Banks, police stations and town halls want to warn visitors about telephone and online fraud, and their counter staff have no time to do it. They need an anti-fraud reception robot: a self-driving indoor machine with a touch screen for a face, a head that turns and nods, and two flippers that wave. It greets people, answers questions, and shows films on its screen or, larger, on a wall. It must approach a visitor from any side without turning away first.

Public bodies buy it by tender, in lots, and keep it for about five years. Their own staff change batteries and fuses. Children will pull at it. Floors are smooth, rooms reach 35 °C, and some halls have open stairs.

The maker assembles service machines, and buys from ordinary casting, machining, moulding, sheet-metal, extrusion, rubber, printing and electronics suppliers.

| Need | Target or limit |
|---|---|
| Volume | 1,000 a year |
| Selling price; making cost | €6,000; €2,000 |
| Height, head at any angle | 1,050 mm at most |
| Plan size, head and flippers moving | 500 × 500 mm at most |
| Mass | 22 kg at most |
| Middle of screen above floor | 650 to 950 mm |
| Head turn | 80° each way at least |
| Speed ahead | 0.5 m/s at least |
| Ramp | 3° |
| Running time at 50 W mean | 4 h |
| Recharge | 10 h at most |
| Existing dock | 19 V, 4.7 A; two pads at the robot's rear, 250 mm apart, 75 mm high, each facing 30° outward |
| Standing on a tilted floor | 10° in any direction |
| Steady push, 750 mm high | 50 N without tipping |
| Stair edge ahead | stops from full speed |
| Pull on a flipper's tip, along its swing | 100 N without damage |
| Finger on the screen | 10 N; head holds its angle |
| Safety standard | ISO 13482, with a stop button |

## Design

**What the brief really loads**

The hard part is a tall machine on a small base. A 50 N push at 750 mm is 37.5 N·m. At 22 kg (216 N), the centre of mass would have to lie 174 mm inside every edge of the wheels' support. Wheels under a round 500 mm base can't give that, so I start from the best layout of wheels, and the shortfall stays open until the base changes.

**Moving any way on a small base**

Wheels could stand about 200 mm from the middle at the plan limit.

| Drive | Push at 750 mm before a wheel lifts, 22 kg | Verdict |
|---|---|---|
| Two driven wheels and castors | depends on the castors | must turn before it can sidle |
| Four omniwheels | 216 × 141 / 750 = 41 N | a fourth motor, and springing to keep all four down |
| Three omniwheels | 216 × 100 / 750 = 29 N | always all on the floor |

Neither omniwheel layout reaches 50 N. The cost aim decides for three: one drive fewer and no suspension. The base is 444 mm wide and 363 mm deep: less than the limit, so it gives up some of that push. The front wheels then stand 166 mm from where the axles meet, and the rear one 151 mm.

Weight goes low. The base plate is 4 mm steel, roughly 3 kg where aluminium would be 1 kg, and the 1.55 kg battery stands on it. Posts, top deck and head frame are aluminium. I estimate the centre of mass at 305 mm high and 70 mm inside the front wheels' contacts.

Each wheel is 100 mm across, with two staggered rows of four rollers. A 39 mm roller covers 2 × asin(19.5/50) = 46° of the rim, so eight cover 367° and the wheel runs without gaps.

**What each axis needs and gets**

I take the head as 3 kg and a flipper as 0.3 kg.

| Axis | Need | Available |
|---|---|---|
| Wheels, up 3° while accelerating at 1.5 m/s² | 19 × (1.5 + 0.51) = 38 N | 2 × 1.5 N·m / 0.05 m × cos 30° = 52 N |
| Pan, to 70°/s in 0.3 s | 3 × 0.1² × 1.22 / 0.3 = 0.12 N·m | 1.9 N·m |
| Tilt, 10 N at the screen's top edge | 10 × 0.0835 = 0.84 N·m | 1.8 N·m driving; slips at 4.4 |
| Flipper, held level | 0.3 × 9.81 × 0.06 = 0.18 N·m | 1.25 N·m; slips at 2 |

Pan and flippers have torque to spare because they share one brushed gearmotor: three motors of one kind a robot, bought 3,000 a year. That serves the cost aim better than a smaller motor for each axis.

**A head that stays where it is put**

Tilt could use a spur gearmotor with a brake, or a worm. The worm holds against a finger without current and needs no brake, so it wins. A 4 mm steel yoke on the pan hub carries the head on two 688 bearings.

For the turn, a slip ring would allow endless rotation that nobody asked for. Four cables pass through the hub's 16 mm bore instead, with a free length below to take the twist. The range is 90° each way; a pin in the hub meets a hard stop at about 123°.

**Flippers that children pull**

A rigid drive would pass a pull into the gear teeth. Each flipper therefore has a friction clutch, which slips at 2 N·m, or 13 N at the tip. Past that the flipper swings to a stop 150° each way from pointing ahead, which saves its cable. There, 100 N at the tip puts (100 × 151 − 2,000) / 16 = 820 N on a 6 mm pin, and 820 / (5 × 4.2) = 39 MPa where the pin bears on the aluminium housing. The pan and tilt pinions have clutches too, with the same springs, plates and nuts.

**Not falling downstairs**

The wheels could drive it ahead at 0.576 / cos 30° = 0.665 m/s. At 1.5 m/s² and 0.04 s of delay it would stop in 174 mm. The front cliff sensors meet the floor 183 mm ahead of the wheels. Sideways and backward the controller keeps to 0.3 m/s, which needs 42 mm. Braking harder would shorten the stop, but the rear wheel lifts at 9.81 × 70 / 305 = 2.25 m/s². The 9 mm left would be too little above open stairs, so the controller caps the speed at 0.55 m/s: that stops in 123 mm, with 60 mm to spare.

**Skin and skeleton**

Load-bearing shells would save metal, but every service job would then open the structure. I use a sheet-metal frame: base plate, two risers, lower deck, four posts and top deck. The shells cover it and carry only light units, such as the loudspeaker and some sensors. Thermoformed shells need cheaper tools, but their bosses, laps and window rebates would be added by hand. At 1,000 a year I mould them.

| Pieces | Material and process | What that asks of the shape |
|---|---|---|
| Shells, battery tray, speaker box | ABS, injection moulded; champagne ones painted | draft, even walls, gates out of sight |
| Sensor windows; presence window | infrared-passing PC; thin HDPE; moulded | let into rebates; trapped from behind |
| Base plate, yoke | S235, 4 mm, laser-cut, yoke bent, zinc-plated | clinch nuts for M4; M3 tapped in the base plate |
| Lower deck, risers, brackets | galvanised DX51D, laser-cut, bent | bend radius of one thickness |
| Sensor brackets, 12 a robot | DX51D, stamped | one shape for all twelve |
| Posts, top deck, head frame | aluminium 5052, laser-cut, bent | as above |
| Bearing housings, mounts, pan hub | 6061-T6, turned or milled | seats bored to fit the bearings |
| Shafts, axles, pivots | 11SMnPb30, turned | flats and shoulders |
| Large gears; slip pinions | acetal, moulded; brass, hobbed | 0.2 mm backlash |
| Wheel plates; rollers | PA6-GF30; TPU over PA6 | plates riveted in pairs |

**Power, heat and wiring**

The bought pack is 14.8 V and 20 Ah: 296 Wh, or 5.9 h at 50 W. The charger puts in 2.9 A, so 20 / 2.9 = 6.9 h, and about 8 h with the final taper. Two sprung contacts at the rear match the dock's pads.

A stop button on the hatch alone would be out of a visitor's sight, so a second one, in series with it, stands on the belly, 495 mm above the floor. Either button drops two relays in series, so one welded relay can't keep the motors live. The computer stays on.

The head makes 30 W. Two fans draw about 11 m³/h through it, and that air leaves 30 / 3.7 = 8 K warmer than the room. In a room at 35 °C that is 43 °C; whether the computer, the projector and, down in the base, the charging pack keep within their ratings has to be worked out.

One trunk cable joins the base board to the torso board. Each flipper's lead has its slack coiled round the shoulder housing. Openings pass the plugs, so leads are crimped and tested on the bench.

**Building and servicing it**

1. Fit wheels, sensors, tray and drive board to the base plate; close the base.
2. Raise deck, posts and top deck.
3. Put in each shoulder from the side, with its clutch already set on the bench.
4. Fit belly, joint board and collar, then lower in the finished head.
5. Fit the pan drive, service panel, battery, back and hatch.

The hatch gives staff the main fuse and the battery's plug. With the hatch off and both plugs pulled, four screws release the back and four more the battery's strap; the battery then lifts out through the open deck. The two 5 A fuses, for the electronics and the torso's motors, aren't in staff's reach yet: they need holders on the service panel.

**Check against the brief**

| Target | Verdict |
|---|---|
| 1,000 a year | met by the processes chosen |
| Price and cost | not costed: parts, tools and assembly have to be priced before release; served by three wheels, brushed motors, one joint motor for three axes, and laser-cut frames without dies |
| Height | met: about 922 mm, head leaning fully back |
| Plan | met: 444 × about 405 mm, head turning |
| Mass | met: 19 kg |
| Screen height | met: 774 to 831 mm |
| Head turn | met: 90° |
| Speed | met: 0.55 m/s, as capped |
| Ramp | met on torque, grip to be tested; braking downhill takes 2.0 of the 2.25 m/s² that lifts a wheel |
| Running time | met: 5.9 h nominal, so 4 h takes 68% of the pack |
| Five years' use | not shown: wear of rollers, gears, clutches and neck cables has to be worked out, from daily hours that the buyer must give |
| Recharge; dock | met: about 8 h; contacts about 250 mm apart, 70 to 84 mm high |
| 10° floor | met against tipping: atan(70/305) = 13°; **missed** against rolling away: the wheel motors are open at rest, and the slope pulls with 186 × sin 10° = 32 N, more than a gentle push |
| 50 N push | **missed**: with wheels held, 186 × 70 / 750 = 17 N lifts the rear wheel |
| Stair edge | to be tested: by calculation it stops with 60 mm to spare |
| 100 N on a flipper | **missed**: pin and stop hold, but at either stop the pull tips the robot, with 28 N·m or more over the line from a front wheel to the rear one against 186 × 0.086 = 16 N·m, so the new base must be sized for it too; the shaft's bearings take 820 − 100 = 720 N, about 620 N of it on the outer 688, which is roughly its whole static rating, so a larger one is needed |
| 10 N finger | met in tilt; pan to be tested: at the screen's side the finger puts 1.1 N·m on it, which has no brake and needs current |
| ISO 13482 | not met yet: both stop buttons are in, but the robot can topple or roll away; a risk assessment has to guide the new base and brakes, and tests follow |

The push is the main miss, and it stays open. At rest the wheel motors are left open, so that a gentle push rolls the robot away. Even on freely rolling wheels, 186 × 70 / (750 − 305) = 29 N lifts the rear wheel; 17 N does if something blocks them. A firm finger may also make it creep. The wheels meet a door strip before anything else does, so the controller slows to 0.3 m/s for sills.

All this could topple it on to a child, so the base must grow squarer, within the plan limit, with skids just off the floor at its corners, whose edges stay 37.5 / 186 = 0.202 m from the centre of mass once it leans on them. Their clearance on ramp, sills and dock, and the cliff sensors' reach, have to be worked out.

The wheels need brakes that spring shut at rest or without power. Their torque has to suit both the 10° floor and a stop at speed, and they add cost.

A 100 N pull sideways on a flipper, outside the brief, bends its 8 mm shaft at about 300 MPa, close to yield. Children will pull that way too, so the shaft must grow thicker, and its bearings with it.

The model that follows doesn't have the squarer base with its skids, the brakes, the thicker flipper shafts with larger bearings, or the holders for the two 5 A fuses yet. All of them hold up its release.

design.py (build123d, millimetres) builds the pieces and their assembly, and ends with product, the parts list, where each made piece names the folder of its shop programs. Its other words: bodies: what moves as one, the first standing still; joins: how the copies of a body hold; joints: a tree, each at 0 in the pose drawn; stops: copies that meet at the end of a range; couples: gears, screws, belts and cables; rolls: how it runs on the floor; cables: drawn only; order: each copy with the way it comes from, and how far; show: about six seconds of the product at work; along: threaded on before the wire is fixed; yearly: how many are made in a year; spec: the ratings, loads, sizes and flows of such a product; drives: what moves each axis; tools: tool points with their payload. Part 1 of 5:

FILE: design.py
"""Reception robot on three omniwheels, with a pan-tilt screen head and two flippers. It faces -y; the neck's axis is z."""

import math
from functools import cache
from itertools import accumulate

from build123d import *


def both(points):
    """The points and their mirror images in the first coordinate."""
    return [(s * p[0], *p[1:]) for p in points for s in (-1, 1)]


def grid(a, b, x=0, y=0):
    return [(x + i * a / 2, y + j * b / 2) for j in (-1, 1) for i in (-1, 1)]


# ---------------------------------------------------------------- pose
PAN_POSE, HEAD_LEAN = -7, 18
FLIPPER_POSE = {-1: 77, 1: 80}

# ---------------------------------------------------------------- skin
WALL, THIN_WALL, SEAM = 3, 2.5, 0.4
BOND, WINDOW_GAP = 0.05, 0.3  # for the adhesive on a lap or ledge, and all round a let-in window
LEDGE, PANE, LAP_WIDE = 3, 1.6, 5  # windows lie on a ledge in a rebate of their own thickness, and shells overlap at their seams
LAP_OUTER, LAP_PLAY, BASE_REVEAL = 1.4, 0.3, 1  # at a lapped seam one shell keeps its outer half, and the other's lip lies behind it; the reveal takes up the frame's tolerances in height
SIDE_REVEAL = 1.2  # between belly and back, below and above the side panels; it takes up the decks' tolerances in depth
BELLY_LIPS = [(158, 167), (602, 614)]  # from and to these heights
HEAD_LAP_OUTER, HEAD_LAP_PLAY, HEAD_LAP, HEAD_KEYS, HEAD_KEY_WIDE = 1.15, 0.2, 4, (80, 290), 10  # a key of full wall in hood and jaw clocks the head's back, and takes the gate
COVER_WALL, BAND_THICK, REAR_WINDOW_Y, SIGHT = 3.5, 2.2, 108, (36, 15)  # the base's sensors look through openings in the floor of the band's rebate
RIB, RIB_DEEP, RIB_LONG, BELLY_RIBS, BACK_RIBS = 1.2, 8, 270, (292, 480, 520), (270, 330, 520)
DRAFT, SHUT_OFF = 1, 3  # the edges of an opening lean more where the mould's halves shut on each other
# Rows: height, half width, depth in front, depth behind, fullness in front and behind (2 is an ellipse). All depths behind
SKIRT = [(26, 192, 106, 180, 2.3, 2), (32, 205, 122, 193, 2.3, 2), (42, 214, 139, 203, 2.3, 2), (60, 219, 147, 209, 2.27, 2), (86, 222, 149.5, 213, 2.25, 2)]
BASE = [(86, 222, 149.5, 213, 2.25, 2), (100, 219, 148, 208, 2.25, 2), (126, 206, 142, 193, 2.3, 2), (152, 182, 132, 172, 2.45, 2.05), (178, 155, 118, 150, 2.7, 2.25), (200, 131, 104, 133, 2.9, 2.5)]
TORSO = [(132, 148, 62, 108, 2.8, 3.2), (160, 175, 86, 134, 3.1, 3.6), (190, 185, 112, 153, 3.4, 3.8), (230, 189, 132, 164, 3.9, 3.8), (300, 189, 142, 168, 4.2, 3.6), (400, 186, 149, 165, 4.1, 3.3),
         (480, 183, 152, 160, 4, 3.1), (540, 178, 149, 151, 3.7, 2.7), (570, 171, 144, 143, 3.4, 2.3), (595, 159, 139, 135, 3, 2.05), (616, 143, 134, 129, 2.55, 2), (636, 127, 130, 125, 2, 2)]
SKIRT_FLOOR, BASE_SEAM, BASE_TOP, COLLAR_TOP = SKIRT[0][0], BASE[0][0], BASE[-1][0], TORSO[-1][0]
BAND_LOW, BAND_HIGH, BAND_END = 100, 125, 22  # the window band runs round the front and ends just behind the middle
KEY_WIDE, KEY_REACH, KEY_GATE = 7, 9, 7  # a key behind the middle of band and rear window centres each in the cover, and takes its gate
COVER_GATE, COVER_GATE_ROOM = (0, -84), 12  # the cover's gate stands in a hole of the lower deck
CLIFF_X, CLIFF_Y, CLIFF_TURN, CLIFF_WIDE, CLIFF_DEEP, CLIFF_TALL, CLIFF_TOP = 114, -122, 22, 23, 34, 38, 70
PANEL = [(0, 168), (-32, 178), (-72, 232), (-94, 310), (-99, 400), (-99, 480), (-86, 550), (-50, 590), (0, 601), (52, 581), (92, 526), (114, 430), (124, 320), (116, 232), (84, 188), (40, 172)]  # y, z
PANEL_SPANS = [0, *accumulate(map(math.dist, PANEL, PANEL[1:] + PANEL[:1]))]
PANEL_PROUD, PANEL_BORDER, PANEL_SLOPE, PANEL_DISH = 1.5, 9, 22, 3  # inside a raised border, the panel is dished
WAIST_BLEND, WAIST_SUNK, WAIST_TOE = 26, 1, 10  # belly and back flare out on to the base, and end on it in a blunt toe
TOE = [(z, half + WAIST_TOE, front + WAIST_TOE, back + WAIST_TOE, *fullness) for z, half, front, back, *fullness in TORSO[:5]]
BIB = [(-175, 552), (-141, 565), (-119, 580), (-78, 599), (-31, 612), (10, 616), (50, 617), (110, 618), (175, 619)]  # y, z of the collar's lower edge
RING_R, RING_BORE_R, RING_TALL, NECK_HOLE_R, NECK_SCREW_R = 130, 122, 8, 113.5, 118
COLLAR_GATE, COLLAR_GATE_ROOM = (0, NECK_SCREW_R), (7, 0.8)  # the collar's gate lies in a pocket under the rim, which has one each way round
TIE_Z, TIE_WIDE, TIE_TALL, TIE_KNOT, TIE_THICK, KNOT_PROUD = 622, 30, 17, 10, 1.5, 0.7
BELLY_STOP_Z, BELLY_STOP_HOLE, BELLY_STOP_SEAT = 495, 16.2, (21, 22)  # the second stop button's flat seats, in front and behind
EYE_Z, EYE_D, EYE_CROWN = 443, 22, 0.8
GRILLE_Z, GRILLE_D, SLIT_PITCH, SLIT_WIDE, SLITS = 365, 98, 5.2, 1.8, 19
SLOT_Z, SLOT_LONG, SLOT_TALL = 273, 138, 19
HATCH_Y, HATCH_Z, HATCH_WIDE, HATCH_TALL, HATCH_LEDGE, HATCH_CHAMFER = 152, 430, 124, 130, 13, 1  # the chamfer clears the fillet of the recess
SPRUE_HOLE, SPRUE_HOLE_Z = 8, HATCH_Z - (HATCH_TALL - HATCH_LEDGE) / 2  # the back's sprue stands on the ledge under the hatch, and is drilled away

# The head has its own frame: origin in the ball's middle, the face toward -y.
HEAD_Z, BALL_R, FACE_Y, FACE_BLEND = 744, 152, -135, 5
FACE_HALF, BROW, BROW_R, CHIN, CHIN_R = 128, 127, 300, -71, 560
TEMPLE, TEMPLE_AT, TEMPLE_SPREAD = 9, 37, 21  # the ball swells behind the brow's corners, for draft
CHEEK_SEAM = [(-150, -103), (-105, -99), (-80, -93), (-71, -79), (-80, -51), (-96, -11), (-101, 23), (-90, 57), (-58, 80), (-20, 87), (12, 89)]  # y, z of the white hood's edge
CHIN_LIP = (-97, -94)  # y, z from where the edge of the jaw's lip leans down by SHUT_OFF
SCREEN_Z, SCREEN_WIDE, SCREEN_TALL, SCREEN_R = 23, 224, 121, 11
LENS_Z, LENS_D, DEPTH_LENSES = 105, 12, (-39, 12, 39)
CORNER_LENS_X, CORNER_LENS_Z = 88, 101
PINHOLES = [(-26, 109), (-26, 101), (0, -56)]
REAR_MICS = both([(80, 116, -20)])
INLET_Z, INLET, INLET_PITCH, INLETS = -6, (36, 3), 8, 13
EXHAUST_FANS, DUCT_D, DUCT_WALL, OUTLET_WIDE, OUTLET_PITCH, OUTLETS = both([(60, 88, 76)]), 38, 1.2, 2.7, 5, 7
HEAD_COVE = 0.8  # at the feet of ducts and screw wells
EAR_R, EAR_FOOT, EAR_RIM, EAR_TOP = 53, 136, 146, 151
NECK_SLOT_HALF, NECK_SLOT_FRONT, NECK_SLOT_BACK = 29, -26, 104

# A flipper has its own frame: origin on the shoulder's axis in its inner face, x to the tip, z outward.
SHOULDER_Y, SHOULDER_Z, FLIPPER_X = -20, 511, 191
FLIPPER = [(151, 0), (142, 29), (115, 54), (77, 70), (35, 77), (-3, 71), (-31, 52), (-46, 27), (-50, 0)]  # half of its outline
FLIPPER_RIM, FLIPPER_LIP, FLIPPER_DOME, FLIPPER_BAND_FROM = 14.5, 1.5, 10.5, 14
TIP_AT, TIP_SLANT = 90, 17
FLIPPER_HUB_R, FLIPPER_RIB, FLIPPER_RIBS = 17.3, 1.4, [(0, 135), (35, 94), (90, 80), (135, 65)]  # ribs by angle and reach

# ---------------------------------------------------------------- inside
SHEET, PLATE, TOP_SHEET, LIGHT_SHEET, YOKE_SHEET, BOARD = 2, 4, 3, 1.5, 4, 1.6
M3, M4, M3_CLOSE, M3_FREE, M4_FREE, TAPPING_FREE = 3, 4, 3.1, 3.4, 4.5, 3.9
CLINCH_HOLE, STANDOFF_HOLE = 5.4, 4.2  # for M4 clinch nuts, and for M3 clinch nuts and standoffs
# Every lead is crimped and tested on the bench, and its way passes its plug: JST XH-6 (17.3 x 5.7) the base plate's grommets, VH-8 (33 x 10.5) and the panel sockets the deck's,
# XH-4 (12.3 x 5.7) shoulder and flipper, and VH-2 (7.9 x 10.5), PH-5 (11.8 x 4.5), XH-2 and ZH-3, in this order, the neck.
PLATE_GROMMET_D, NECK_GROMMET_D, BRACKET_GROMMET_D, DECK_GROMMET, FLIPPER_LEAD_SLOT, LEAD_SLOT, CAMERA_LEAD_SLOT = 25, 20, 18, (90, 24), (6.5, 13.5), 4, (5.5, 9)
BOSS_D, PILOT_D, SMALL_BOSS_D, SMALL_PILOT_D = 7, 2.8, 6, 2.3  # for tapping screws 3.5 and 2.9
WELL_D, WELL_WALL, LEAD_IN = 10, 2, 0.4
B608, B688, B6806 = (8, 22, 7, 12.5), (8, 16, 5, 10.6), (30, 42, 7, 34.2)  # ball bearings: bore, outside, width, inner ring's outside
SEAT_GRIP, PILOT_PLAY = 0.01, 0.04  # by which an outer ring's seat is smaller than the ring, and a pilot than its reamed hole

# wheels
WHEEL_Y, WHEEL_R, WHEELS = 19, 50, {"right": 210, "left": 330, "rear": 90}  # the axles meet at WHEEL_Y
WHEEL_REACH = {WHEELS["right"]: 166, WHEELS["left"]: 166, WHEELS["rear"]: 151}  # each as far out as the skirt allows
ROW_PITCH, ROLLERS, ROLLER_AXIS_R, ROLLER_LONG, ROLLER_CORE_D, PIN_D, PIN_LONG = 19, 4, 38.5, 39, 8.4, 3, 50
STAR_THICK, STAR_R, RIVET_R, STAR_SCREW_R, AXLE_D, AXLE_FLANGE_D, AXLE_SET_AT = 3, 48.5, 39, 13, 16, 34, -17.5
MOUNT_THICK, MOUNT_AT, MOUNT_HALF, MOUNT_LOW, MOUNT_CORNER = 8, 22.5, 20, -18, 9  # each mount stands MOUNT_AT from the wheel's middle
MOUNT_SCREW_HALF, MOUNT_TAP_DEEP, MOUNT_HOLE = 14, 9, 18
WHEEL_MOTOR_BOSS, WHEEL_MOTOR_SCREWS = (22, 2.5), grid(19.8, 19.8)
WHEEL_SLOT = (93, 44, 14)
PLATE_Z, PLATE_GAP, PLATE_CORNERS = 72, 1.5, (-82, -67, -57, -47, -33, -17, 0, 22, 45, 66, 82)  # its corners follow the skirt at these angles
SKIRT_SCREWS = both([(52, -86), (152, 62)])
# Only the wheels stand below the skirt. The centre of mass is 305 high and 70 behind the front wheels, so the rear wheel would lift at 13 degrees, or at 2.25 m/s2:
# the controller ramps at 1.5 m/s2 at most, keeps to 0.55 m/s, slows to 0.3 m/s for a sill that the cliff sensors see, and leaves the bridges open at rest, so that a push rolls the robot.

# base
BATTERY, BATTERY_Y, BATTERY_ROOM = (152, 78, 72), 92, 2.5  # with the back off, strap and battery lift out through the deck, with this room all round
TRAY_WALL, TRAY_TALL, TRAY_PLAY, TRAY_PEG_D, TRAY_PEGS = 2, 32, 0.5, 5, grid(120, 50)
STRAP_Y, STRAP_HALF, STRAP_WIDE, STRAP_FOOT, STRAP_FOAM, STRAP_SQUEEZE = 101, 79.5, 38, 20, 3, 0.9
STRAP_SCREWS = grid(2 * STRAP_HALF + 25, 22)
DRIVE_BOARD, DRIVE_BOARD_Y, DRIVE_BOARD_RISE, BOARD_RISE, BOARD_MARGIN = (150, 112), -17, 14, 8, 5
RISER_X, RISER_LONG, TAB, RISER_SCREWS, RISER_NUTS, DRIVER_HOLE = 86, 80, 22, [(13, -31), (13, 31)], [(13, -18), (13, 18)], 9
RANGER_Z, RANGER_PITCH, RANGER_DEEP, RANGER_FOOT, RANGER_FOOT_SCREWS = 112, 37, 13, (34, 16), both([(12, -10)])
RANGERS = [(12, 2), (31, 24), (68, 60), (91, 90), (131, 135), (160, 166)]  # on each side: where round the band, and which way it looks, both in degrees from the front
BAFFLE, BAFFLE_SQUEEZE = (9, 8, 8), 1.2  # foam between a range sensor's two eyes, up to the window: long, tall, thick
CLIFF_PITCH, CLIFF_DIP, FRONT_CLIFF_DIP, CLIFF_DROP, CLIFF_FOOT, CLIFF_FOOT_SCREWS = 16, 30, 24, 10, (24, 18), both([(4.5, 13)])
CLIFFS = {"front": (115, -124.5, CLIFF_TURN), "side": (132, 12, 90), "rear": (74, 184, 166)}  # x, y of the bracket's bend, and its turn
DOCK_EYE = (134, 150, 170)
PORT_TALL, PORT_LEAN, PORTS = 46, 5, {"side": (55, 42, 24), "rear": (15, 36, 20), "dock": (17, 40, 24)}  # open ports in the skirt: how far in front of the bracket, long and wide at the foot
CONTACT_X, CONTACT_Y, CONTACT_TURN, CONTACT_WIDE, CONTACT_SHEET, CONTACT_RISE, CONTACT_REACH = 104, 144, 30, 12, 0.5, 8, 41
CONTACT_SCREWS, CONTACT_FOOT_SCREWS = [(0, 0), (0, 14)], both([(10, 7)])
PLATE_GROMMETS = [(-128, 48), (128, 48), (0, -88)]
BASE_HOLE = (238, 124)
BASE_SCREWS = both([(55, -78), (100, 71)])

# torso
DECK_Z, DECK_HALF, DECK_FRONT, DECK_BACK, DECK_SCREW_Z = BASE_TOP, 166, -106, 124, 219
TOP_Z, TOP_HALF, TOP_FRONT, TOP_BACK, TOP_SCREW_Z = 575, 144, -124, 122, 548  # both decks by their undersides
SHELL_SCREW_X, BACK_SCREW_X, DECK_EAR_X, PANEL_SCREW_Y, PANEL_SCREW_Z, PANEL_SCREW_HALF = 62, 46, 120, (-26, 56), 540, 32
POST_X, POST_FRONT, POST_BACK, POST_WIDE, POST_LIP, POST_PITCH, POST_SCREWS = 104, -62, 66, 44, 13, 30, both([(8, 13)])
SERVICE_TALL, SERVICE_LIP, SERVICE_RISE, SOCKET, SOCKET_SCREWS = 58, 10, 14, (24, 12, 22), both([(17, 0)])
SERVICE_SOCKETS = {"Battery socket": (28, -11), "Fuse holder": (28, 11), "Hatch socket": (-28, 0)}
JOINT_BOARD, JOINT_BOARD_Y = (130, 84), 6
DECK_GROMMET_Y = -48
DECK_WAYS = [(x, DECK_GROMMET_Y) for x in (-28, 0, 28)]  # where the battery's leads, the trunk and the hatch's lead rise
WOOFER_BOX, WOOFER_Y, WOOFER_GASKET, WOOFER_SEAT = (158, 126, 108), -129, 1.5, 1  # the gasket is squeezed to the height of the seats
WOOFER = (102, 93, 81.5, 4.5, 21, 60, 37)  # loudspeaker: width, cut-out, screw pitch, screw hole, basket's depth, magnet, depth
BAFFLE_SCREWS, BAFFLE_BOSS_FLOOR = grid(184, 84), 2.4  # the belly's short bosses for them are cored into its wall, to make room for the screws' tips
DIRECTOR_WIDE, DIRECTOR_TALL = 0.9, 0.4  # a ridge of 90 degrees for the box's ultrasonic weld, drawn before it melts down
PIR_PITCH, PIR_Y, BAR_Y, BAR_SCREW_X, BAR_RANGER_X = 34, -136, -117, 79, 30
HATCH_SCREWS = grid(HATCH_WIDE - 15, HATCH_TALL - 15)
STOP_AT, ROCKER_AT, JACK_AT = (0, 26), (-22, -12), (24, -12)
ROCKER_CUT, ROCKER_PANEL, ROCKER_POCKET = (19.2, 13), 2, (26, 18, 2)  # a 21 x 15 rocker switch snaps into a panel of 0.8 to 2.5, so the hatch is thinned from behind
JACK_PLAY = 0.2  # round the M12 x 1 neck of the charge socket, a 5.5 x 2.5 barrel socket of these sizes:
JACK_PIN = 2.45  # centre pin
JACK_MOUTH = 6.3  # opening for the plug
JACK_FLANGE = 13.8  # flange diameter
JACK_FLANGE_H = 2  # flange height
JACK_NECK = 12  # major diameter of the neck's thread
JACK_FLATS = 11  # across the neck's two flats
JACK_LEN = 14  # neck length behind the panel's front
JACK_DEEP = 10  # depth that the plug enters
JACK_PANEL = 2
JACK_NUT = 14  # nut, across flats
JACK_NUT_H = 4.3  # nut height
JACK_TAGS = [[0, 0], [0, -4], [0, 4]]  # solder tags, as [x, y]: centre pin, sleeve, switch
JACK_TAG = [2.2, 0.4, 4.5]  # tag: width, thickness, length
NECK_POST = 55

# gears, all of module 1, and the gear motors that drive them
MODULE, PINION_TEETH, SHOULDER_TEETH, PAN_TEETH, TILT_TEETH = 1, 20, 40, 60, 80
GEAR_WIDE, GEAR_WEB, GEAR_RIM = 7, 2.5, 2.5
BACKLASH, MESH_ROOM = 0.2, 0.15  # with centres this much wider, a mesh can close by 0.42; reamed pilots and jig-drilled holes hold it to 0.3
PINION_WIDE, PINION_HUB, PINION_HUB_D, PINION_BORE, MOTOR_FLAT = 8, 5.5, 14, 6, 2.5
SLIP_FLANGE_D, SLIP_FLANGE, SLIP_BORE, SLIP_LONG, SLIP_SOCKET = 17, 5, 10, 28, 9.5  # the hub on which the pan and tilt pinions can slip; it seats on the end of the shaft
SPUR_SHAFT, WORM_SHAFT = 21, 14  # from the motors' faces
WORM_BOSS_D, SPUR_OFF, SPUR_BOSS_D, SPUR_SCREWS = 10, 7, 12, grid(26.85, 15.5, 0, -7)
WORM_SCREWS = grid(33, 18, -8.5)
ANGLE_BOARD, ANGLE_SCREWS = (38, 20), both([(15.5, 0)])

# shoulder: distances from the robot's middle
BRACKET_X, BRACKET_WIDE, BRACKET_LOW, BRACKET_SCREWS = 150, 84, -54, both([(26, 135)])
HOUSING_END, HOUSING_D, HOUSING_BORE, HOUSING_PILOT_D, HOUSING_SCREWS, HOUSING_TAP_DEEP, DUST_RING_D = 183, 36, 14, 20, grid(20, 20), 7.5, 24
SLEEVE_D, SLEEVE_LONG = 10.5, 15
SPACER_PLAY, SPACER_NOSE = 0.3, 1  # a spacer between two bearings is centred by the housing's bore until its shaft comes; its noses touch the inner rings only
SHAFT_FLANGE_D, SHAFT_FLANGE, SHAFT_SCREW_R, SHAFT_END, SHAFT_FLAT, SHAFT_PILOT_D, SHAFT_THREAD = 44, 6, 12, 118.5, 3, 12, 13.5
MOTOR_PLATE_X, CLUTCH_D, FELT_SQUEEZE = 128, 24, 0.5
DISCS, DISC_FREE, DISC_SET = 3, 1.05, 0.75  # disc springs in series in each clutch: 260 degrees of the nut from free to set, and 130 more to flat
CLUTCH_X = HOUSING_END - 2 * B688[2] - 2 * SLEEVE_LONG  # the outer clutch plate's outer face
SHOULDER_POSTS = both([(28, 9), (28, -46)])
SENSOR_POST, FLIPPER_RANGE = 14, (-45, 225)  # from hanging
# A short pin in the shaft's flange runs in a rebate of the housing, and ends a flipper's swing so far each way from pointing ahead, which saves its cable.
SWING_PIN, SWING_PIN_R, SWING, SWING_PLAY, SWING_DEEP, DOWEL_GRIP = (6, 12), 16, 150, 0.25, 5, 0.02
COIL_R, COIL_X, COIL_TURNS, COIL_HOLE_D, FLIPPER_LEAD_AT, BRACKET_LEAD_AT = 26, (161, 169), 2, 60, 62, (0, 33)  # the cable's slack lies in a coil round the housing
LIGHT_WALL, LIGHT_STRIP, TIP_PAD = (6.5, 1.4, 11), (5, 1.2), (122, 26)
FLIPPER_SCREWS, TIP_PEGS, TIP_PEG = [(-26, 0), (26, 44), (26, -44)], [(112, -16), (112, 16)], (3, 7)
GATE_POCKET = (2.4, 0.7)  # in the tray, under the gates of shell, tip and band
SHELL_GATE, TIP_GATE, BAND_GATE = (FLIPPER_SCREWS[0][0] + 2.1, 0), (TIP_PEGS[0][0] + 2.3, TIP_PEGS[0][1]), (FLIPPER[0][0] - 2.4, 0)
MAGNET, MAGNET_SUNK = (4, 3), 1.5  # half of it stands clear of the steel, 1.25 from the sensor

# neck
PAN_TOP, PAN_SPAN, PAN_HOUSING_D, PAN_BORE, PAN_FLANGE_D, PAN_FLANGE, PAN_SCREWS = 584, 26, 52, 39, 76, 4, grid(47, 47)
HUB_BORE, HUB_NECK_D, HUB_FLANGE_D, HUB_FLANGE, HUB_PILOT_D = 16, 33.5, 50, 6, 24
HUB_SCREWS, HUB_END_SCREWS, HUB_TAP_DEEP = grid(29, 29), grid(16.2, 16.2), 8
PAN_PLATE_DROP, PAN_POSTS, PAN_RANGE = 40, both([(42, -28), (32, 58)]), 90
PAN_BOARD, PAN_BOARD_Y, PAN_BOARD_SCREWS, HALL_R = (52, 24), -22, both([(22, -8)]), 21  # two Hall sensors, a quarter turn apart under the ring magnet's rim, read sine and cosine
GEAR_SPACER_D, GEAR_PILOT, GEAR_GRIP = 5, 2.5, 0.1  # the acetal gives to its press fits
STOP_PIN, STOP_PIN_GRIP, STOP_PIN_Z, PAN_STOP = (6, 30), 0.03, 588.5, (8, 8)
NECK_CABLES = {"head power": (-3, 3, 4.5), "head signal": (3, 3, 4), "tilt": (3, -3, 3), "tilt angle": (-3, -3, 2.5)}  # x, y and thickness in the hub's bore
CABLE_BUSH, LIP_D, LIP_BORE = (17, 8), 16, 14
RING_MAGNET = (41, 32, 3)
YOKE_DROP, YOKE_X, YOKE_KNEE, YOKE_WIDE, YOKE_TOP = 125, 103, 76, 44, 22
HOLDER_D, HOLDER_THICK, HOLDER_PILOT_D, HOLDER_SCREWS = 38, 4, 20, [(0, -15.5), (0, 15.5)]
PIVOT_FLANGE_D, PIVOT_FLANGE, PIVOT_SCREW_R, PIVOT_END = 28, 3, 10, 99.5
TILT_GEAR_SCREWS, TILT_STOP_R, TILT_STOP, TILT_RANGE = grid(30, 30), 28, (10, 18), (-12, 15)  # positive nods

# head
WEB_Y, CHEEK_X, CHEEK_BACK, CHEEK_LOW, SHELF_Z, SHELF_BACK = -121, 119.5, 58, -38, 48, 112
FACE_SCREWS = both([(62, 98), (62, -55)])
JAW_Y, JAW_SCREWS, TONGUE_Z = -90, both([(30, -103)]), -67
SHELF_REAR_SCREWS, CHEEK_REAR_SCREWS = both([(56, SHELF_BACK, 34)]), both([(109.5, CHEEK_BACK, 0)])
EAR_SCREW_R = 45
SHELF_SCREWS = both([(106, -40), (106, 22)])
DISPLAY, DISPLAY_SCREWS = (232, 136, 6.5), grid(190, 90)
DEPTH_CAMERA_SCREWS, LENS_SCREWS, MIC_D = both([(35, 0)]), both([(6.5, 0)]), 6
COMPUTER, COMPUTER_Y, COMPUTER_DROP, SINK, FAN_PITCH, FAN_THICK = (110, 76), 45, 40, (40, 14), 32, 10
PROJECTOR, PROJECTOR_SCREWS, LENS_RISE, BEAM_D = (72, 96, 26), grid(56, 76), 13, 24
WEDGE_Y, WEDGE_RISE, WEDGE_SCREWS = -16, HEAD_LEAN + 2, both([(28, -32), (28, 98)])  # the wedge undoes the head's lean: the beam runs from 10 degrees down to 17 up
ANTENNAS = both([(78, -20)])

# sockets on the boards, from each board's middle
BASE_SENSORS, SOCKET_PITCH = ("front cliff", "range 0", "range 1", "range 2", "range 3", "side cliff", "receiver", "rear cliff", "range 4", "range 5"), 9.2  # a row on each side edge
DRIVE_SOCKETS = {"rear wheel": (-50, 49), "right wheel": (-30, -36), "left wheel": (50, 49), "battery": (-22, 49), "thermistor": (-49, 2), "dock": (-58, 22), "hatch": (-26, 1), "trunk": (-26, -12),
                 **{f"{name} {s}": (70 * s, round((k - 4.5) * SOCKET_PITCH, 1)) for k, name in enumerate(BASE_SENSORS) for s in (-1, 1)}}
JOINT_SOCKETS = {"flipper -1": (-45, 35), "pan": (-24, 35), "tilt": (-7, 35), "head power": (9, 35), "head signal": (25, 35), "flipper 1": (45, 35), "angle -1": (-58, 12), "angle 1": (58, 12), "pan angle": (-58, -17), "tilt angle": (58, -17),
                 "light -1": (-58, -2), "light 1": (58, -2), "range -1": (-46, -36), "range 1": (-10, -36), "presence": (-34, -36), "speaker": (-22, -36), "stop": (5, -36), "trunk": (36, -35)}


# ================================================================ forms
def cos(degrees):
    return math.cos(math.radians(degrees))


def sin(degrees):
    return math.sin(math.radians(degrees))


def tan(degrees):
    return math.tan(math.radians(degrees))


def polar(r, degrees):
    return r * cos(degrees), r * sin(degrees)


def steps(a, b, count):
    return [a + (b - a) * k / count for k in range(count + 1)]


def row_at(rows, z):
    """A row at any height, on a smooth curve through the given ones."""
    def slope(k, i):
        rate = lambda j: (rows[j + 1][i] - rows[j][i]) / (rows[j + 1][0] - rows[j][0])
        if k in (0, len(rows) - 1):
            return (3 * rate(k and k - 1) - slope(k - 1 if k else 1, i)) / 2
        before, after = rows[k][0] - rows[k - 1][0], rows[k + 1][0] - rows[k][0]
        return (rate(k - 1) * after + rate(k) * before) / (before + after)

    k = max([0] + [j for j in range(len(rows) - 1) if rows[j][0] <= z])
    h = rows[k + 1][0] - rows[k][0]
    t = (z - rows[k][0]) / h
    return [(1 + 2 * t) * (1 - t) ** 2 * rows[k][i] + t * (1 - t) ** 2 * h * slope(k, i) + t * t * (3 - 2 * t) * rows[k + 1][i] + t * t * (t - 1) * h * slope(k + 1, i) for i in range(1, len(rows[0]))]


def flared(p):
    """A point of the torso, moved out into the hollow blend that joins it to the base."""
    half, front, back, full_front, full_back = row_at(BASE, p.Z)
    depth, n = (front, full_front) if p.Y < 0 else (back, full_back)
    r = math.hypot(p.X, p.Y)
    base = r * (abs(p.X / half) ** n + abs(p.Y / depth) ** n) ** (-1 / n) - WAIST_SUNK
    out = max(r, base) + max(WAIST_BLEND - abs(r - base), 0) ** 2 / (4 * WAIST_BLEND)
    return Vector(p.X * out / r, p.Y * out / r, p.Z)


def skin_point(rows, z, angle, inset=0.0):
    """The point of a skin at that height and angle from +x, or that which lies inset under it."""
    def point(z, angle):
        half, front, back, full_front, full_back = row_at(rows, z)
        depth, n = (front, full_front) if sin(angle) < 0 else (back, full_back)
        reach = (abs(cos(angle)) ** n + abs(sin(angle)) ** n) ** (-1 / n)
        p = Vector(half * reach * cos(angle), depth * reach * sin(angle), z)
        return flared(p) if rows is TORSO and z < BASE_TOP + WAIST_BLEND else p

    if not inset:
        return point(z, angle)
    along = point(z, angle + 0.05) - point(z, angle - 0.05)
    out = Vector(along.Y, -along.X, 0).normalized()
    lean = (point(z + 0.5, angle) - point(z - 0.5, angle)).dot(out)
    return point(z, angle) - out * (inset * math.hypot(1, lean))


def curve(points):
    """An open curve; all with as many points are divided alike, so that they loft cleanly."""
    return Edge.make_spline(points[1:-1], [(points[2] - points[0]) / 2, (points[-1] - points[-3]) / 2], parameters=list(range(len(points) - 2)), scale=False)


def girth(point, spans, count):
    """A closed outline of point(angle) over one or two spans of angle; a single span is shut by a line."""
    edges = [curve([point(a) for a in steps(start - (end - start) / count, end + (end - start) / count, count + 2)]) for start, end in spans]
    if len(spans) == 1:
        edges.append(Edge.make_line(point(spans[0][1]), point(spans[0][0])))
    return Wire(edges)


WHOLE, FRONT, BACK, LEFT = ((-90, 90), (90, 270)), ((172, 368),), ((-8, 188),), ((-70, 70),)


def levels(low, high, pitch=22):
    """The heights of a skin's sections, which lie closer toward its ends."""
    return [low + (high - low) * (f - 0.08 * sin(360 * f)) for f in steps(0, 1, max(5, round((high - low) / pitch)))]


@cache
def skin(name, inset=0.0, spans=WHOLE, low=None, high=None):
    """The solid inside the skin of the skirt, the base, the torso or its toe."""
    rows = {"skirt": SKIRT, "base": BASE, "torso": TORSO, "toe": TOE}[name]
    low, high = low or rows[0][0], high or rows[-1][0]
    if name == "skirt":
        heights = [low + (high - low) * f**1.25 for f in steps(0, 1, 18)]
    else:
        heights = levels(low, high, 13) if name == "torso" and low < BASE_TOP else levels(low, high)
    return Solid.make_loft([girth(lambda a: skin_point(rows, z, a, inset), spans, 24) for z in heights])


def lap(point, first, last):
    """The solid between two closed outlines, each point(angle, level, inset) at its level and inset."""
    return Solid.make_loft([girth(lambda a: point(a, *end), WHOLE, 24) for end in (first, last)], ruled=True)


def face_reach(angle):
    """From the ball's axis to the face's edge: two straight sides, an arched brow and chin, and rounded corners."""
    arch = lambda top, r, s: (top - r) * s + math.sqrt(r * r - (top - r) ** 2 * (1 - s * s))
    brow, chin, side = 1 / arch(BROW, BROW_R, sin(angle)), 1 / arch(-CHIN, CHIN_R, -sin(angle)), abs(cos(angle)) / FACE_HALF
    return (brow**36 + (chin**14 + side**14) ** (36 / 14)) ** (-1 / 36)


def ball_radius(angle, y):
    return BALL_R + TEMPLE * math.exp(-(((math.degrees(math.asin(sin(angle))) - TEMPLE_AT) / TEMPLE_SPREAD) ** 2)) * (1 - (max(y, 0) / BALL_R) ** 2)


@cache
def flank_lean(angle):
    """The lean of the plane that touches both the ball and the face's edge on this side."""
    edge = max(face_reach(a) * cos(a - angle) for a in steps(angle - 70, angle + 70, 280))
    r = ball_radius(angle, 0)
    return math.atan2(-FACE_Y, edge) - math.acos(min(r / math.hypot(FACE_Y, edge), 1))


def head_point(y, angle, inset=0.0):
    """The head's skin: a ball, from which taut flanks run forward to the face's edge."""
    def reach(r, lean):
        return (r - inset + y * math.sin(lean)) / math.cos(lean) if -y > (r - inset) * math.sin(lean) else math.sqrt((r - inset) ** 2 - y * y)

    out = min(reach(ball_radius(a, y), flank_lean(a % 360)) / cos(a - angle) for a in steps(angle - 60, angle + 60, 96))
    return Vector(out * cos(angle), y, out * sin(angle))


@cache
def head_skin(inset=0.0, rear=False):
    """The solid inside the head's front or rear half; a room runs on past the seam between them."""
    r = BALL_R - inset
    first, last = (-bool(inset), r - 1) if rear else (bool(inset), FACE_Y + inset)
    ys = [r * math.sin(a) for a in steps(math.asin(first / r), math.asin(last / r), 12)]
    half = Solid.make_loft([girth(lambda a: head_point(y, a, inset), WHOLE, 24 if rear else 48) for y in ys])
    return half if rear else half.fillet(FACE_BLEND - 1.2 * inset, half.faces().filter_by(GeomType.PLANE).sort_by(Axis.Y)[0].edges())


def offset_points(points, by, closed=True):
    """The points of an outline, each moved to its left."""
    out = []
    for k, p in enumerate(points):
        a, b = (points[k - 1], points[(k + 1) % len(points)]) if closed else (points[max(k - 1, 0)], points[min(k + 1, len(points) - 1)])
        span = math.dist(a, b)
        out.append((p[0] - by * (b[1] - a[1]) / span, p[1] + by * (b[0] - a[0]) / span))
    return out


def across(points, corners=()):
    """A bar along x, through the whole robot, whose section is a smooth curve in y and z: closed, or shut by straight lines through the corners."""
    at = lambda ps: [Vector(-250, y, z) for y, z in ps]
    edges = [Edge.make_spline(at(points), periodic=not corners)]
    if corners:
        path = at([points[-1], *corners, points[0]])
        edges += [Edge.make_line(a, b) for a, b in zip(path, path[1:])]
    return Solid.extrude(Face(Wire(edges)), (500, 0, 0))


def panel_bar(grow=0.0):
    return across(offset_points(PANEL, grow))


def panel_wall(grow):
    """The same outline through the left side panel, with draft."""
    rims = [[Vector(x, *p) for p in offset_points(PANEL, grow + (DECK_HALF - x) * tan(0.7 * DRAFT))] for x in (120, 200)]
    return Solid.make_loft([Wire([Edge.make_spline(rim, periodic=True, parameters=PANEL_SPANS)]) for rim in rims], ruled=True)


def above_bib(rise=0.0):
    return across(offset_points(BIB, rise, False), [(BIB[-1][0], 700), (BIB[0][0], 700)])


def hood_side(shrink=0.0):
    return across(offset_points(CHEEK_SEAM, shrink, False), [(CHEEK_SEAM[-1][0], 190), (CHEEK_SEAM[0][0], 190)])


def flipper_outline(z, inset=0.0, size=1.0):
    points = offset_points(FLIPPER + [(x, -y) for x, y in FLIPPER[-2:0:-1]], inset)
    middle = (FLIPPER[0][0] + FLIPPER[-1][0]) / 3
    ring = [Vector(middle + (x - middle) * size, y * size, z) for x, y in points]
    half = len(FLIPPER) - 1
    return Wire([curve([ring[(start + k) % len(ring)] for k in range(-1, half + 2)]) for start in (0, half)])


@cache
def flipper_tray(inset=0.0, low=0.0, high=FLIPPER_RIM):
    """The solid inside a flipper's rim, which opens outward by its draft."""
    return Solid.make_loft([flipper_outline(z, inset + (FLIPPER_RIM - z) * tan(3 * DRAFT)) for z in (low, high)], ruled=True)


@cache
def flipper_dome(sunk=0.0):
    """The solid under a flipper's crown, or under the same crown sunk by a wall."""
    sizes = (1, 0.95, 0.88, 0.78, 0.65, 0.5, 0.35, 0.2, 0.06)
    return Solid.make_loft([flipper_outline(FLIPPER_RIM + FLIPPER_LIP - sunk + FLIPPER_DOME * (1 - s**2.6), size=s) for s in sizes])


def slab(x0, x1, y0, y1, z0, z1):
    return Solid.make_box(x1 - x0, y1 - y0, z1 - z0, Plane((x0, y0, z0)))


def rod(at, way, d, long, draft=0.0):
    """A round bar from a point along a direction, which widens by its draft."""
    plane = Plane(at, z_dir=way)
    return Solid.make_cone(d / 2, d / 2 + long * tan(draft), long, plane) if draft else Solid.make_cylinder(d / 2, long, plane)


def pad(plane, wide, tall, radius, long, draft=0.0):
    """A block with rounded corners from a plane along its normal, which widens by its draft."""
    with BuildPart() as block:
        for z in (0, long):
            grow = z * tan(draft)
            with BuildSketch(plane.offset(z)):
                RectangleRounded(wide + 2 * grow, tall + 2 * grow, radius + grow)
        loft(ruled=True)
    return block.part.solid()


def shut_pad(plane, wide, tall, radius, long, lean=SHUT_OFF):
    """The same block where it makes an opening, and narrows along its length."""
    with BuildPart() as block:
        with BuildSketch(plane):
            RectangleRounded(wide, tall, radius)
        extrude(amount=long, taper=lean)
    return block.part.solid()


def rounded_end(solid, way, radius):
    """The solid with the rim of its flat end on that side rounded."""
    return solid.fillet(radius, solid.faces().filter_by(GeomType.PLANE).sort_by(Axis((0, 0, 0), way))[-1].edges())


def coved(room, walls, radius):
    """A shell's room less the walls that stand in it, with a fillet along the foot of each."""
    cut = room.cut(*walls)
    feet = [edge for edge in cut.edges() if all(min(face.distance_to(edge @ 0.5) for solid in solids for face in solid.faces()) < 0.01 for solids in ([room], walls))]
    return cut.fillet(radius, feet)


def facing(at, way, x_dir=(1, 0, 0)):
    return Plane(at, x_dir=x_dir, z_dir=way)


X, Y, Z = Vector(1, 0, 0), Vector(0, 1, 0), Vector(0, 0, 1)
CUT, KEEP = Mode.SUBTRACT, Mode.INTERSECT
UP = (Align.CENTER, Align.CENTER, Align.MIN)


def bore(d, points, way=Z, deep=14):
    """Holes in the part that is being built, each with its middle at a point."""
    add([rod(Vector(p) - way * deep / 2, way, d, deep) for p in points], mode=CUT)


def window(plane, wide, tall, radius, deep=10):
    add(pad(plane.offset(-deep / 2), wide, tall, radius, deep), mode=CUT)


def mirrored(half):
    """A whole outline from its half at +x."""
    return half + [(-x, y) for x, y in half[::-1]]


def blank(plane, outline, thick, radius):
    """Flat sheet with rounded corners."""
    with BuildPart() as sheet:
        with BuildSketch(plane) as flat:
            Polygon(*outline, align=None)
            fillet(flat.vertices(), radius)
        extrude(amount=thick, dir=plane.z_dir)
    return sheet.part


def strip(plane, path, thick, wide, radius=None):
    """Sheet bent along a path in the plane, with the metal on its left; the inside radius is one thickness."""
    radius = radius or thick
    ways = [(Vector(b) - Vector(a)).normalized() for a, b in zip(path, path[1:])]
    lefts = [Z.cross(w) for w in (ways[0], *ways, ways[-1])]
    far = [Vector(p) + (a + b) * thick / (1 + a.dot(b)) for p, a, b in zip(path, lefts, lefts[1:])]
    with BuildPart() as bent:
        with BuildSketch(plane.offset(-wide / 2)) as side:
            Polygon(*path, *[(p.X, p.Y) for p in far[::-1]], align=None)
            for k in range(1, len(path) - 1):
                outer, inner = (path[k], far[k]) if ways[k - 1].cross(ways[k]).Z > 0 else (far[k], path[k])
                fillet(side.vertices().sort_by_distance(outer)[0], radius + thick)
                fillet(side.vertices().sort_by_distance(inner)[0], radius)
        extrude(amount=wide, dir=plane.z_dir)
    return bent.part


def flange(corner, out, way, tall, wide, thick):
    """A flange whose outer faces meet at corner; the sheet that it grows from ends three thicknesses short of it."""
    return strip(Plane(corner, x_dir=out, z_dir=out.cross(way)), [(-4 * thick, 0), (0, 0), (0, tall)], thick, wide)


def contour(start, lands, inside=False):
    """Radius and z along a turned piece's outside or bore, from its lands (diameter, end), with a lead-in on each open corner."""
    metal = -1 if inside else 1
    points = []
    for k, (d, end) in enumerate(lands):
        r, begin = d / 2, lands[k - 1][1] if k else start
        before, after = [lands[j][0] / 2 if 0 <= j < len(lands) else r - 9 * metal for j in (k - 1, k + 1)]
        leads = [min(LEAD_IN, (r - other) * metal) if d and (r - other) * metal > 0 else 0 for other in (before, after)]
        points += [(r - leads[0] * metal, begin), (r, begin + leads[0]), (r, end - leads[1]), (r - leads[1] * metal, end)]
    return list(dict.fromkeys((round(r, 3), round(z, 3)) for r, z in points))


def turned(start, outside, inside=None):
    with BuildPart() as piece:
        with BuildSketch(Plane.XZ):
            Polygon(*contour(start, outside), *contour(start, inside or [(0, outside[-1][1])], True)[::-1], align=None)
        revolve(axis=Axis.Z)
    return piece.part


def spun(points):
    with BuildPart() as piece:
        with BuildSketch(Plane.XZ):
            Polygon(*points, align=None)
        revolve(axis=Axis.Z)
    return piece.part


def tube(outside, inside, low, high):
    return spun([(inside / 2, low), (outside / 2, low), (outside / 2, high), (inside / 2, high)])


def root_r(teeth):
    return MODULE * (teeth / 2 - 1.25)


def centres(teeth):
    """From a wheel's axis to its pinion's."""
    return MODULE * (teeth + PINION_TEETH) / 2 + MESH_ROOM


def gear(teeth, low, high):
    """Involute teeth of 20 degrees, each flank one arc; a tooth stands on +x."""
    pitch = MODULE * teeth / 2
    base, root, tip = pitch * cos(20), root_r(teeth), pitch + MODULE
    involute = lambda r: math.degrees(math.tan(math.acos(base / r)) - math.acos(base / r))
    half = lambda r: math.degrees((math.pi * MODULE - BACKLASH) / 4 / pitch) + involute(pitch) - involute(max(r, base))
    radii, edges = steps(max(base, root), tip, 2), []
    for a in steps(0, 360, teeth)[:-1]:
        for s in (-1, 1):
            edges.append(Edge.make_three_point_arc(*[polar(r, a + s * half(r)) for r in radii]))
            if base > root:
                edges.append(Edge.make_line(polar(root, a + s * half(root)), polar(base, a + s * half(base))))
        edges.append(Edge.make_three_point_arc(*[polar(tip, a + s * half(tip)) for s in (-1, 0, 1)]))
        edges.append(Edge.make_three_point_arc(polar(root, a + half(root)), polar(root, a + 180 / teeth), polar(root, a + 360 / teeth - half(root))))
    return Solid.extrude(Pos(0, 0, low) * Face(Wire(edges)), (0, 0, high - low))


def board_screws(size):
    return grid(size[0] - 2 * BOARD_MARGIN, size[1] - 2 * BOARD_MARGIN)


def moved(frame, points):
    """Points of a frame, as its parent sees them."""
    return [(frame * Pos(Vector(p))).position for p in points]


def looking(x, y, turn, side):
    """A frame on the floor whose -y points so many degrees from the front, on the robot's left (1) or mirrored on its right (-1)."""
    return Location((side * x, y, 0), (0, 0, side * turn))


# ================================================================ base shells
def wheel_frame(angle):
    """A wheel's middle: z points outward along its axle, and y up."""
    x, y = polar(WHEEL_REACH[angle], angle)
    return Plane((x, WHEEL_Y + y, WHEEL_R), x_dir=(-sin(angle), cos(angle), 0), z_dir=(cos(angle), sin(angle), 0))


def wheel_openings(angle, shrink=0.0):
    """For the wheel, and for the foot of its bearing mount."""
    at = wheel_frame(angle)
    return [shut_pad(facing(at.origin + at.z_dir * out - Z * 32, Z, at.x_dir), long - 2 * shrink, wide - 2 * shrink, radius - shrink, tall - shrink)
            for out, long, wide, radius, tall in ((0, 106, 51, 17, 44), (MOUNT_AT + 3, 48, 19, 4, 38))]


def cliff_plane(side, z, way):
    out = Vector(side * sin(CLIFF_TURN), -cos(CLIFF_TURN), 0)
    return facing(Vector(side * CLIFF_X, CLIFF_Y, z) + out * 10, way, out.cross(Z))


def cliff_opening(side, shrink=0.0):
    """It runs on under the skirt's curve."""
    return pad(cliff_plane(side, CLIFF_TOP - shrink, -Z), CLIFF_WIDE - 2 * shrink, CLIFF_DEEP - 2 * shrink, 2 - shrink, CLIFF_TALL, DRAFT)


def cliff_sight(side, grow=0.0):
    """The opening in the ledge behind that window"""
    shrink = LEDGE - grow
    return pad(cliff_plane(side, CLIFF_TOP - shrink, -Z), CLIFF_WIDE - 2 * shrink, CLIFF_DEEP - 2 * shrink, 1 + grow, CLIFF_TALL, SHUT_OFF)


def skirt_holes(grow=0.0):
    """Ports for the side and rear cliff sensors and the dock receivers"""
    frames = {**CLIFFS, "dock": DOCK_EYE}
    return [looking(*frames[name], s) * shut_pad(facing((0, -ahead, SKIRT_FLOOR - 4), Z), wide + 2 * grow, long + 2 * grow, 6 + grow, PORT_TALL + grow, PORT_LEAN) for name, (ahead, long, wide) in PORTS.items() for s in (-1, 1)]


def contact_frame(side):
    """On the base plate under a charge contact's screw; y points outward."""
    return Location((side * CONTACT_X, CONTACT_Y, PLATE_Z + PLATE), (0, 0, -side * CONTACT_TURN))


def contact_notch(side, grow=0.0):
    return contact_frame(side) * pad(Plane((0, 40, CONTACT_RISE - 2.5 - grow)), CONTACT_WIDE + 3 + 2 * grow, 30, 1, 14, SHUT_OFF)


def well(floor, way, long, d=WELL_D, grow=0.0):
    """The pocket in which a screw's head sits, from its floor outward; grown by a wall, it is the pocket's outside."""
    return rod(Vector(floor) + way * (THIN_WALL - min(grow * 2, THIN_WALL)), way, d + 2 * grow, long, DRAFT)


def pilot(mouth, way, d, deep):
    """The drafted hole in a boss for a tapping screw."""
    return rod(mouth, way, d, deep, -DRAFT / 2)


def under_skirt(inset):
    return skin("skirt", inset, low=SKIRT_FLOOR + WALL, high=BASE_SEAM + 1)


SKIRT_TOP, BASE_LIP_LOW = BASE_SEAM + SEAM - BASE_REVEAL, BASE_SEAM - LAP_WIDE


def skirt_lap(inset, low):
    return lap(lambda a, z: skin_point(SKIRT, z, a, inset), (low,), (BASE_SEAM + 1,))


def base_lip():
    """It hangs from the cover's rim into the skirt's rebate, and is notched for the charge contacts."""
    inside = [(z, COVER_WALL - 0.05 - (BASE_SEAM + 2 - z) * tan(DRAFT)) for z in (BASE_LIP_LOW - 1, BASE_SEAM + 2)]
    with BuildPart() as lip:
        add(skirt_lap(LAP_OUTER + LAP_PLAY, BASE_LIP_LOW))
        add(lap(lambda a, z, inset: skin_point(BASE, BASE_SEAM, a, inset) + Z * (z - BASE_SEAM), *inside), mode=CUT)
        add([contact_frame(s) * pad(facing((0, 40, CONTACT_RISE + 5), -Z), CONTACT_WIDE + 3, 30, 1, 14, 2 * DRAFT) for s in (-1, 1)], mode=CUT)
    return lip.solids()


def make_skirt():
    with BuildPart() as room:
        add(under_skirt(WALL))
        add([well((x, y, PLATE_Z), -Z, 50, grow=WELL_WALL) for x, y in SKIRT_SCREWS], mode=CUT)
    with BuildPart() as rebates:
        add([cliff_opening(s) for s in (-1, 1)])
        add(under_skirt(PANE + BOND), mode=CUT)
    with BuildPart() as skirt:
        add(skin("skirt"))
        add([slab(-250, 250, -250, 250, SKIRT_TOP, BASE_SEAM + 1), skirt_lap(LAP_OUTER, BASE_LIP_LOW - BASE_REVEAL)], mode=CUT)
        add(room.part, mode=CUT)
        add(rebates.solids(), mode=CUT)
        add([well((x, y, PLATE_Z), -Z, 50) for x, y in SKIRT_SCREWS] + [cliff_sight(s) for s in (-1, 1)] + skirt_holes(), mode=CUT)
        for angle in WHEELS.values():
            add(wheel_openings(angle), mode=CUT)
        add([rod((x, y, PLATE_Z + 1), -Z, M4_FREE, 5) for x, y in SKIRT_SCREWS] + [contact_notch(s) for s in (-1, 1)], mode=CUT)
    return skirt.part


def make_cliff_window(side):
    with BuildPart() as window:
        add(cliff_opening(side, WINDOW_GAP))
        add(skin("skirt"), mode=KEEP)
        add([under_skirt(PANE), wheel_openings(WHEELS["left" if side > 0 else "right"], -WINDOW_GAP)[0]], mode=CUT)
    return window.part


def band_opening(shrink=0.0):
    return slab(-250, 250, -250, BAND_END - shrink, BAND_LOW + shrink, BAND_HIGH - shrink)


def rear_opening(shrink=0.0):
    return slab(-250, 250, REAR_WINDOW_Y + shrink, 250, BAND_LOW + shrink, BAND_HIGH - shrink)


def under_cover(inset):
    return skin("base", inset, low=BASE_SEAM - 1, high=BASE_TOP - COVER_WALL)


def behind_window(way, reach):
    """So far in from the upper edge of the band (way is -Y) or the rear window (Y), at its middle."""
    return skin_point(BASE, BAND_HIGH - WINDOW_GAP, 90 * way.Y) - way * reach


def window_key(way):
    return pad(facing(behind_window(way, 0) - Z * BAND_THICK, Z), KEY_WIDE, 2 * KEY_REACH, 2, 2 * BAND_THICK, DRAFT)


def key_notch(way):
    """Through the floor of the rebate, along its upper edge."""
    return pad(facing(behind_window(way, KEY_REACH), way), KEY_WIDE + 2 * WINDOW_GAP, 2 * (BAND_THICK + WINDOW_GAP), 0.5, 2 * KEY_REACH, DRAFT) & slab(-250, 250, -250, 250, BAND_LOW, BAND_HIGH)

def ranger_frame(where, turn, side):
    """Under the back of a range sensor, whose baffle presses on the band."""
    nose = BAFFLE[1] / 2
    p, back = skin_point(BASE, RANGER_Z, where - 90, BAND_THICK + nose - BAFFLE_SQUEEZE), RANGER_DEEP + BAFFLE[0] - nose
    return looking(round(p.X - back * sin(turn), 1), round(p.Y + back * cos(turn), 1), turn, side)


RANGER_FRAMES = [ranger_frame(*ranger, s) for ranger in RANGERS for s in (-1, 1)]


def sights():
    """The openings before the range sensors, each drawn toward the front, the side or the back. The band's ends, which spring round the base, lie in the last of the side ones."""
    holes = [slab(-250, 250, -BAND_END - 2, BAND_END, BAND_LOW, BAND_HIGH), key_notch(-Y), key_notch(Y)]
    for frame, (_, turn) in zip(RANGER_FRAMES, [ranger for ranger in RANGERS for _ in "RL"]):
        eye, = moved(frame, [(0, -RANGER_DEEP - BAFFLE[0] + BAFFLE_SQUEEZE, RANGER_Z)])
        way, skew = (-Y, turn) if turn < 45 else (X * math.copysign(1, eye.X), 90 - turn) if turn <= 90 else (Y, 180 - turn)
        if skew:
            holes.append(pad(facing(eye - way * 25, way, Z.cross(way)), SIGHT[0] * cos(skew), SIGHT[1], 3, 50, DRAFT))
    return holes


BATTERY_WAY = [size + 2 * BATTERY_ROOM for size in BATTERY[:2]]
STRAP_WAY = [size + 2 * BATTERY_ROOM for size in (2 * (STRAP_HALF + STRAP_FOOT), STRAP_WIDE)]


def base_holes():
    """Under the torso: for risers and cables, the battery and its strap."""
    return [pad(Plane((0, y, BASE_TOP - deep)), *size, radius, deep + 1) for y, size, radius, deep in ((0, BASE_HOLE, 14, 8), (BATTERY_Y, BATTERY_WAY, 5, 32), (STRAP_Y, STRAP_WAY, 3, 32))]


def make_base_cover():
    with BuildPart() as room:
        add(rounded_end(under_cover(COVER_WALL), Z, COVER_WALL / 2))
        add([rod((x, y, BASE_TOP - 14), Z, BOSS_D, 13, DRAFT / 2) for x, y in BASE_SCREWS], mode=CUT)
    with BuildPart() as rebates:
        add([band_opening(), rear_opening()])
        add(under_cover(BAND_THICK + BOND), mode=CUT)
    with BuildPart() as cover:
        add(skin("base", low=BASE_SEAM + SEAM))
        add(room.part, mode=CUT)
        add(rebates.solids(), mode=CUT)
        add([*sights(), *base_holes()] + [pilot((x, y, BASE_TOP), -Z, PILOT_D, 12) for x, y in BASE_SCREWS], mode=CUT)
        add(base_lip())
    return cover.part


def base_window(opening, way):
    with BuildPart() as band:
        add(opening(WINDOW_GAP))
        add(skin("base", low=BASE_SEAM + SEAM), mode=KEEP)
        add(under_cover(BAND_THICK) - window_key(way), mode=CUT)
    return band.part


def make_base_band():
    return base_window(band_opening, -Y)


def make_rear_window():
    return base_window(rear_opening, Y)


# ================================================================ torso shells
def trim_torso_shell():
    """Cuts what the base, the side panels and the collar take from the belly or back that is being built."""
    add(slab(-250, 250, -250, 250, TORSO[0][0] + 2, BASE_TOP) - skin("toe", high=BASE_TOP + 20), mode=CUT)
    add([skin("base", -SEAM, low=BASE_SEAM + SEAM), panel_bar(), above_bib()], mode=CUT)


BAFFLE_BOSSES = [(x, WOOFER_Y, GRILLE_Z + z) for x, z in BAFFLE_SCREWS]
BELLY_BOSSES = [(x, DECK_FRONT, DECK_SCREW_Z) for x in (-SHELL_SCREW_X, SHELL_SCREW_X)] + [(x, TOP_FRONT, TOP_SCREW_Z) for x in (-SHELL_SCREW_X, SHELL_SCREW_X)] + BAFFLE_BOSSES
BELLY_SMALL_BOSSES = both([(PIR_PITCH / 2, PIR_Y, EYE_Z), (BAR_SCREW_X, BAR_Y, SLOT_Z)])
BACK_SCREWS = both([(DECK_EAR_X, DECK_BACK, DECK_SCREW_Z), (BACK_SCREW_X, TOP_BACK, TOP_SCREW_Z)])


def torso_depth(x, z, inset=0.0):
    """How far the belly stands in front of the neck's axis."""
    half, front, _, n, _ = row_at(TORSO, z)
    return front * (1 - abs(x / half) ** n) ** (1 / n) - inset


BELLY_STOP = Vector(0, 0.5 - torso_depth(0, BELLY_STOP_Z), BELLY_STOP_Z)  # where the stop button's flange lies, just under the skin


def belly_windows(shrink=0.0):
    with BuildPart() as windows:
        with BuildSketch(Plane.XZ.offset(120)):
            with Locations((0, EYE_Z)):
                Circle(EYE_D / 2 - shrink)
            with Locations((0, SLOT_Z)):
                SlotOverall(SLOT_LONG - 2 * shrink, SLOT_TALL - 2 * shrink)
        extrude(amount=50)
    return windows.solids().sort_by(Axis.Z)


def shell_ribs(heights, way, spans):
    with BuildPart() as ribs:
        add([pad(facing(way * 105 + Z * z, way), RIB_LONG, RIB, 0.3, 70, DRAFT / 2) for z in heights])
        add(skin("torso", WALL + RIB_DEEP, spans, 250, 540), mode=CUT)
    return ribs.solids()


def under_seam(inset, spans):
    return skin("torso", inset, spans, TORSO[0][0] - 1, COLLAR_TOP + 1)


def make_belly():
    with BuildPart() as room:
        add(under_seam(WALL, FRONT))
        add(shell_ribs(BELLY_RIBS, -Y, FRONT), mode=CUT)
        add([rod(p, -Y, BOSS_D, 45, DRAFT / 2) for p in BELLY_BOSSES] + [rod(p, -Y, SMALL_BOSS_D, 30, DRAFT / 2) for p in BELLY_SMALL_BOSSES], mode=CUT)
        add(rod(BELLY_STOP + Y * WALL, -Y, BELLY_STOP_SEAT[1], WALL, DRAFT / 2), mode=CUT)  # a flat for the stop button's nut
    with BuildPart() as slits:
        with BuildSketch(Plane.XZ.offset(135)):
            for x in steps(-SLIT_PITCH * (SLITS // 2), SLIT_PITCH * (SLITS // 2), SLITS - 1):
                with Locations((x, GRILLE_Z)):
                    Rectangle(SLIT_WIDE, 2 * math.sqrt((GRILLE_D / 2) ** 2 - x * x))
        extrude(amount=30)
    with BuildPart() as lips:  # below and above the side panels; the back lies on them
        add([pad(facing((0, LAP_WIDE, (low + high) / 2), -Y), 500, high - low, 1, LAP_WIDE + SIDE_REVEAL, 3 * DRAFT) for low, high in BELLY_LIPS])
        add(under_seam(LAP_OUTER + LAP_PLAY, FRONT), mode=KEEP)
    with BuildPart() as belly:
        add(skin("torso", 0, FRONT))
        add(slab(-250, 250, -SIDE_REVEAL / 2, 60, 100, 700).cut(*lips.solids()), mode=CUT)
        trim_torso_shell()
        add(room.part, mode=CUT)
        pilots = [pilot(p, -Y, d, torso_depth(p[0], p[2], BAFFLE_BOSS_FLOOR if p in BAFFLE_BOSSES else WALL + 1) + p[1]) for d, points in ((PILOT_D, BELLY_BOSSES), (SMALL_PILOT_D, BELLY_SMALL_BOSSES)) for p in points]
        stop = [rod(BELLY_STOP, -Y, BELLY_STOP_SEAT[0], 3, DRAFT), rod(BELLY_STOP + Y * (WALL + 1), -Y, BELLY_STOP_HOLE, WALL + 2)]
        add([*slits.solids(), belly_windows()[1], belly_windows(LEDGE)[0], *stop, *pilots], mode=CUT)
        add(belly_windows()[0] - skin("torso", PANE + BOND, FRONT), mode=CUT)
    return belly.part


def make_slot_window():
    with BuildPart() as window:
        add(belly_windows(WINDOW_GAP)[0])
        add(skin("torso", 0, FRONT), mode=KEEP)
        add(skin("torso", PANE, FRONT), mode=CUT)
    return window.part


def eye_cap(wall=0.0):
    """The round window as one solid, or with a wall the room in it: a nose in the belly's hole, on a wider skirt behind it."""
    foot = (0, PIR_Y + wall, EYE_Z)
    with BuildPart() as cap:
        for d, draft, inset in ((EYE_D + 3.6, -DRAFT, WALL + BOND + 1.4 * wall), (EYE_D - 0.25, -DRAFT if wall else 0, wall)):
            add(rod(foot, -Y, d - 2.6 * wall, 20, draft) & skin("torso", inset, FRONT))
    return cap.part


def make_round_window():
    """Thin polyethylene, which lets body heat through to the presence sensor; the sensor's board holds it in."""
    with BuildPart() as window:
        add(eye_cap())
        add(eye_cap(EYE_CROWN), mode=CUT)
    return window.part


def hatch_recess(grow=0.0):
    return rounded_end(pad(facing((0, HATCH_Y - grow, HATCH_Z), Y), HATCH_WIDE + 1 + 2 * grow, HATCH_TALL + 1 + 2 * grow, 8 + grow, 30, 3 * DRAFT), -Y, WALL / 2 + grow)
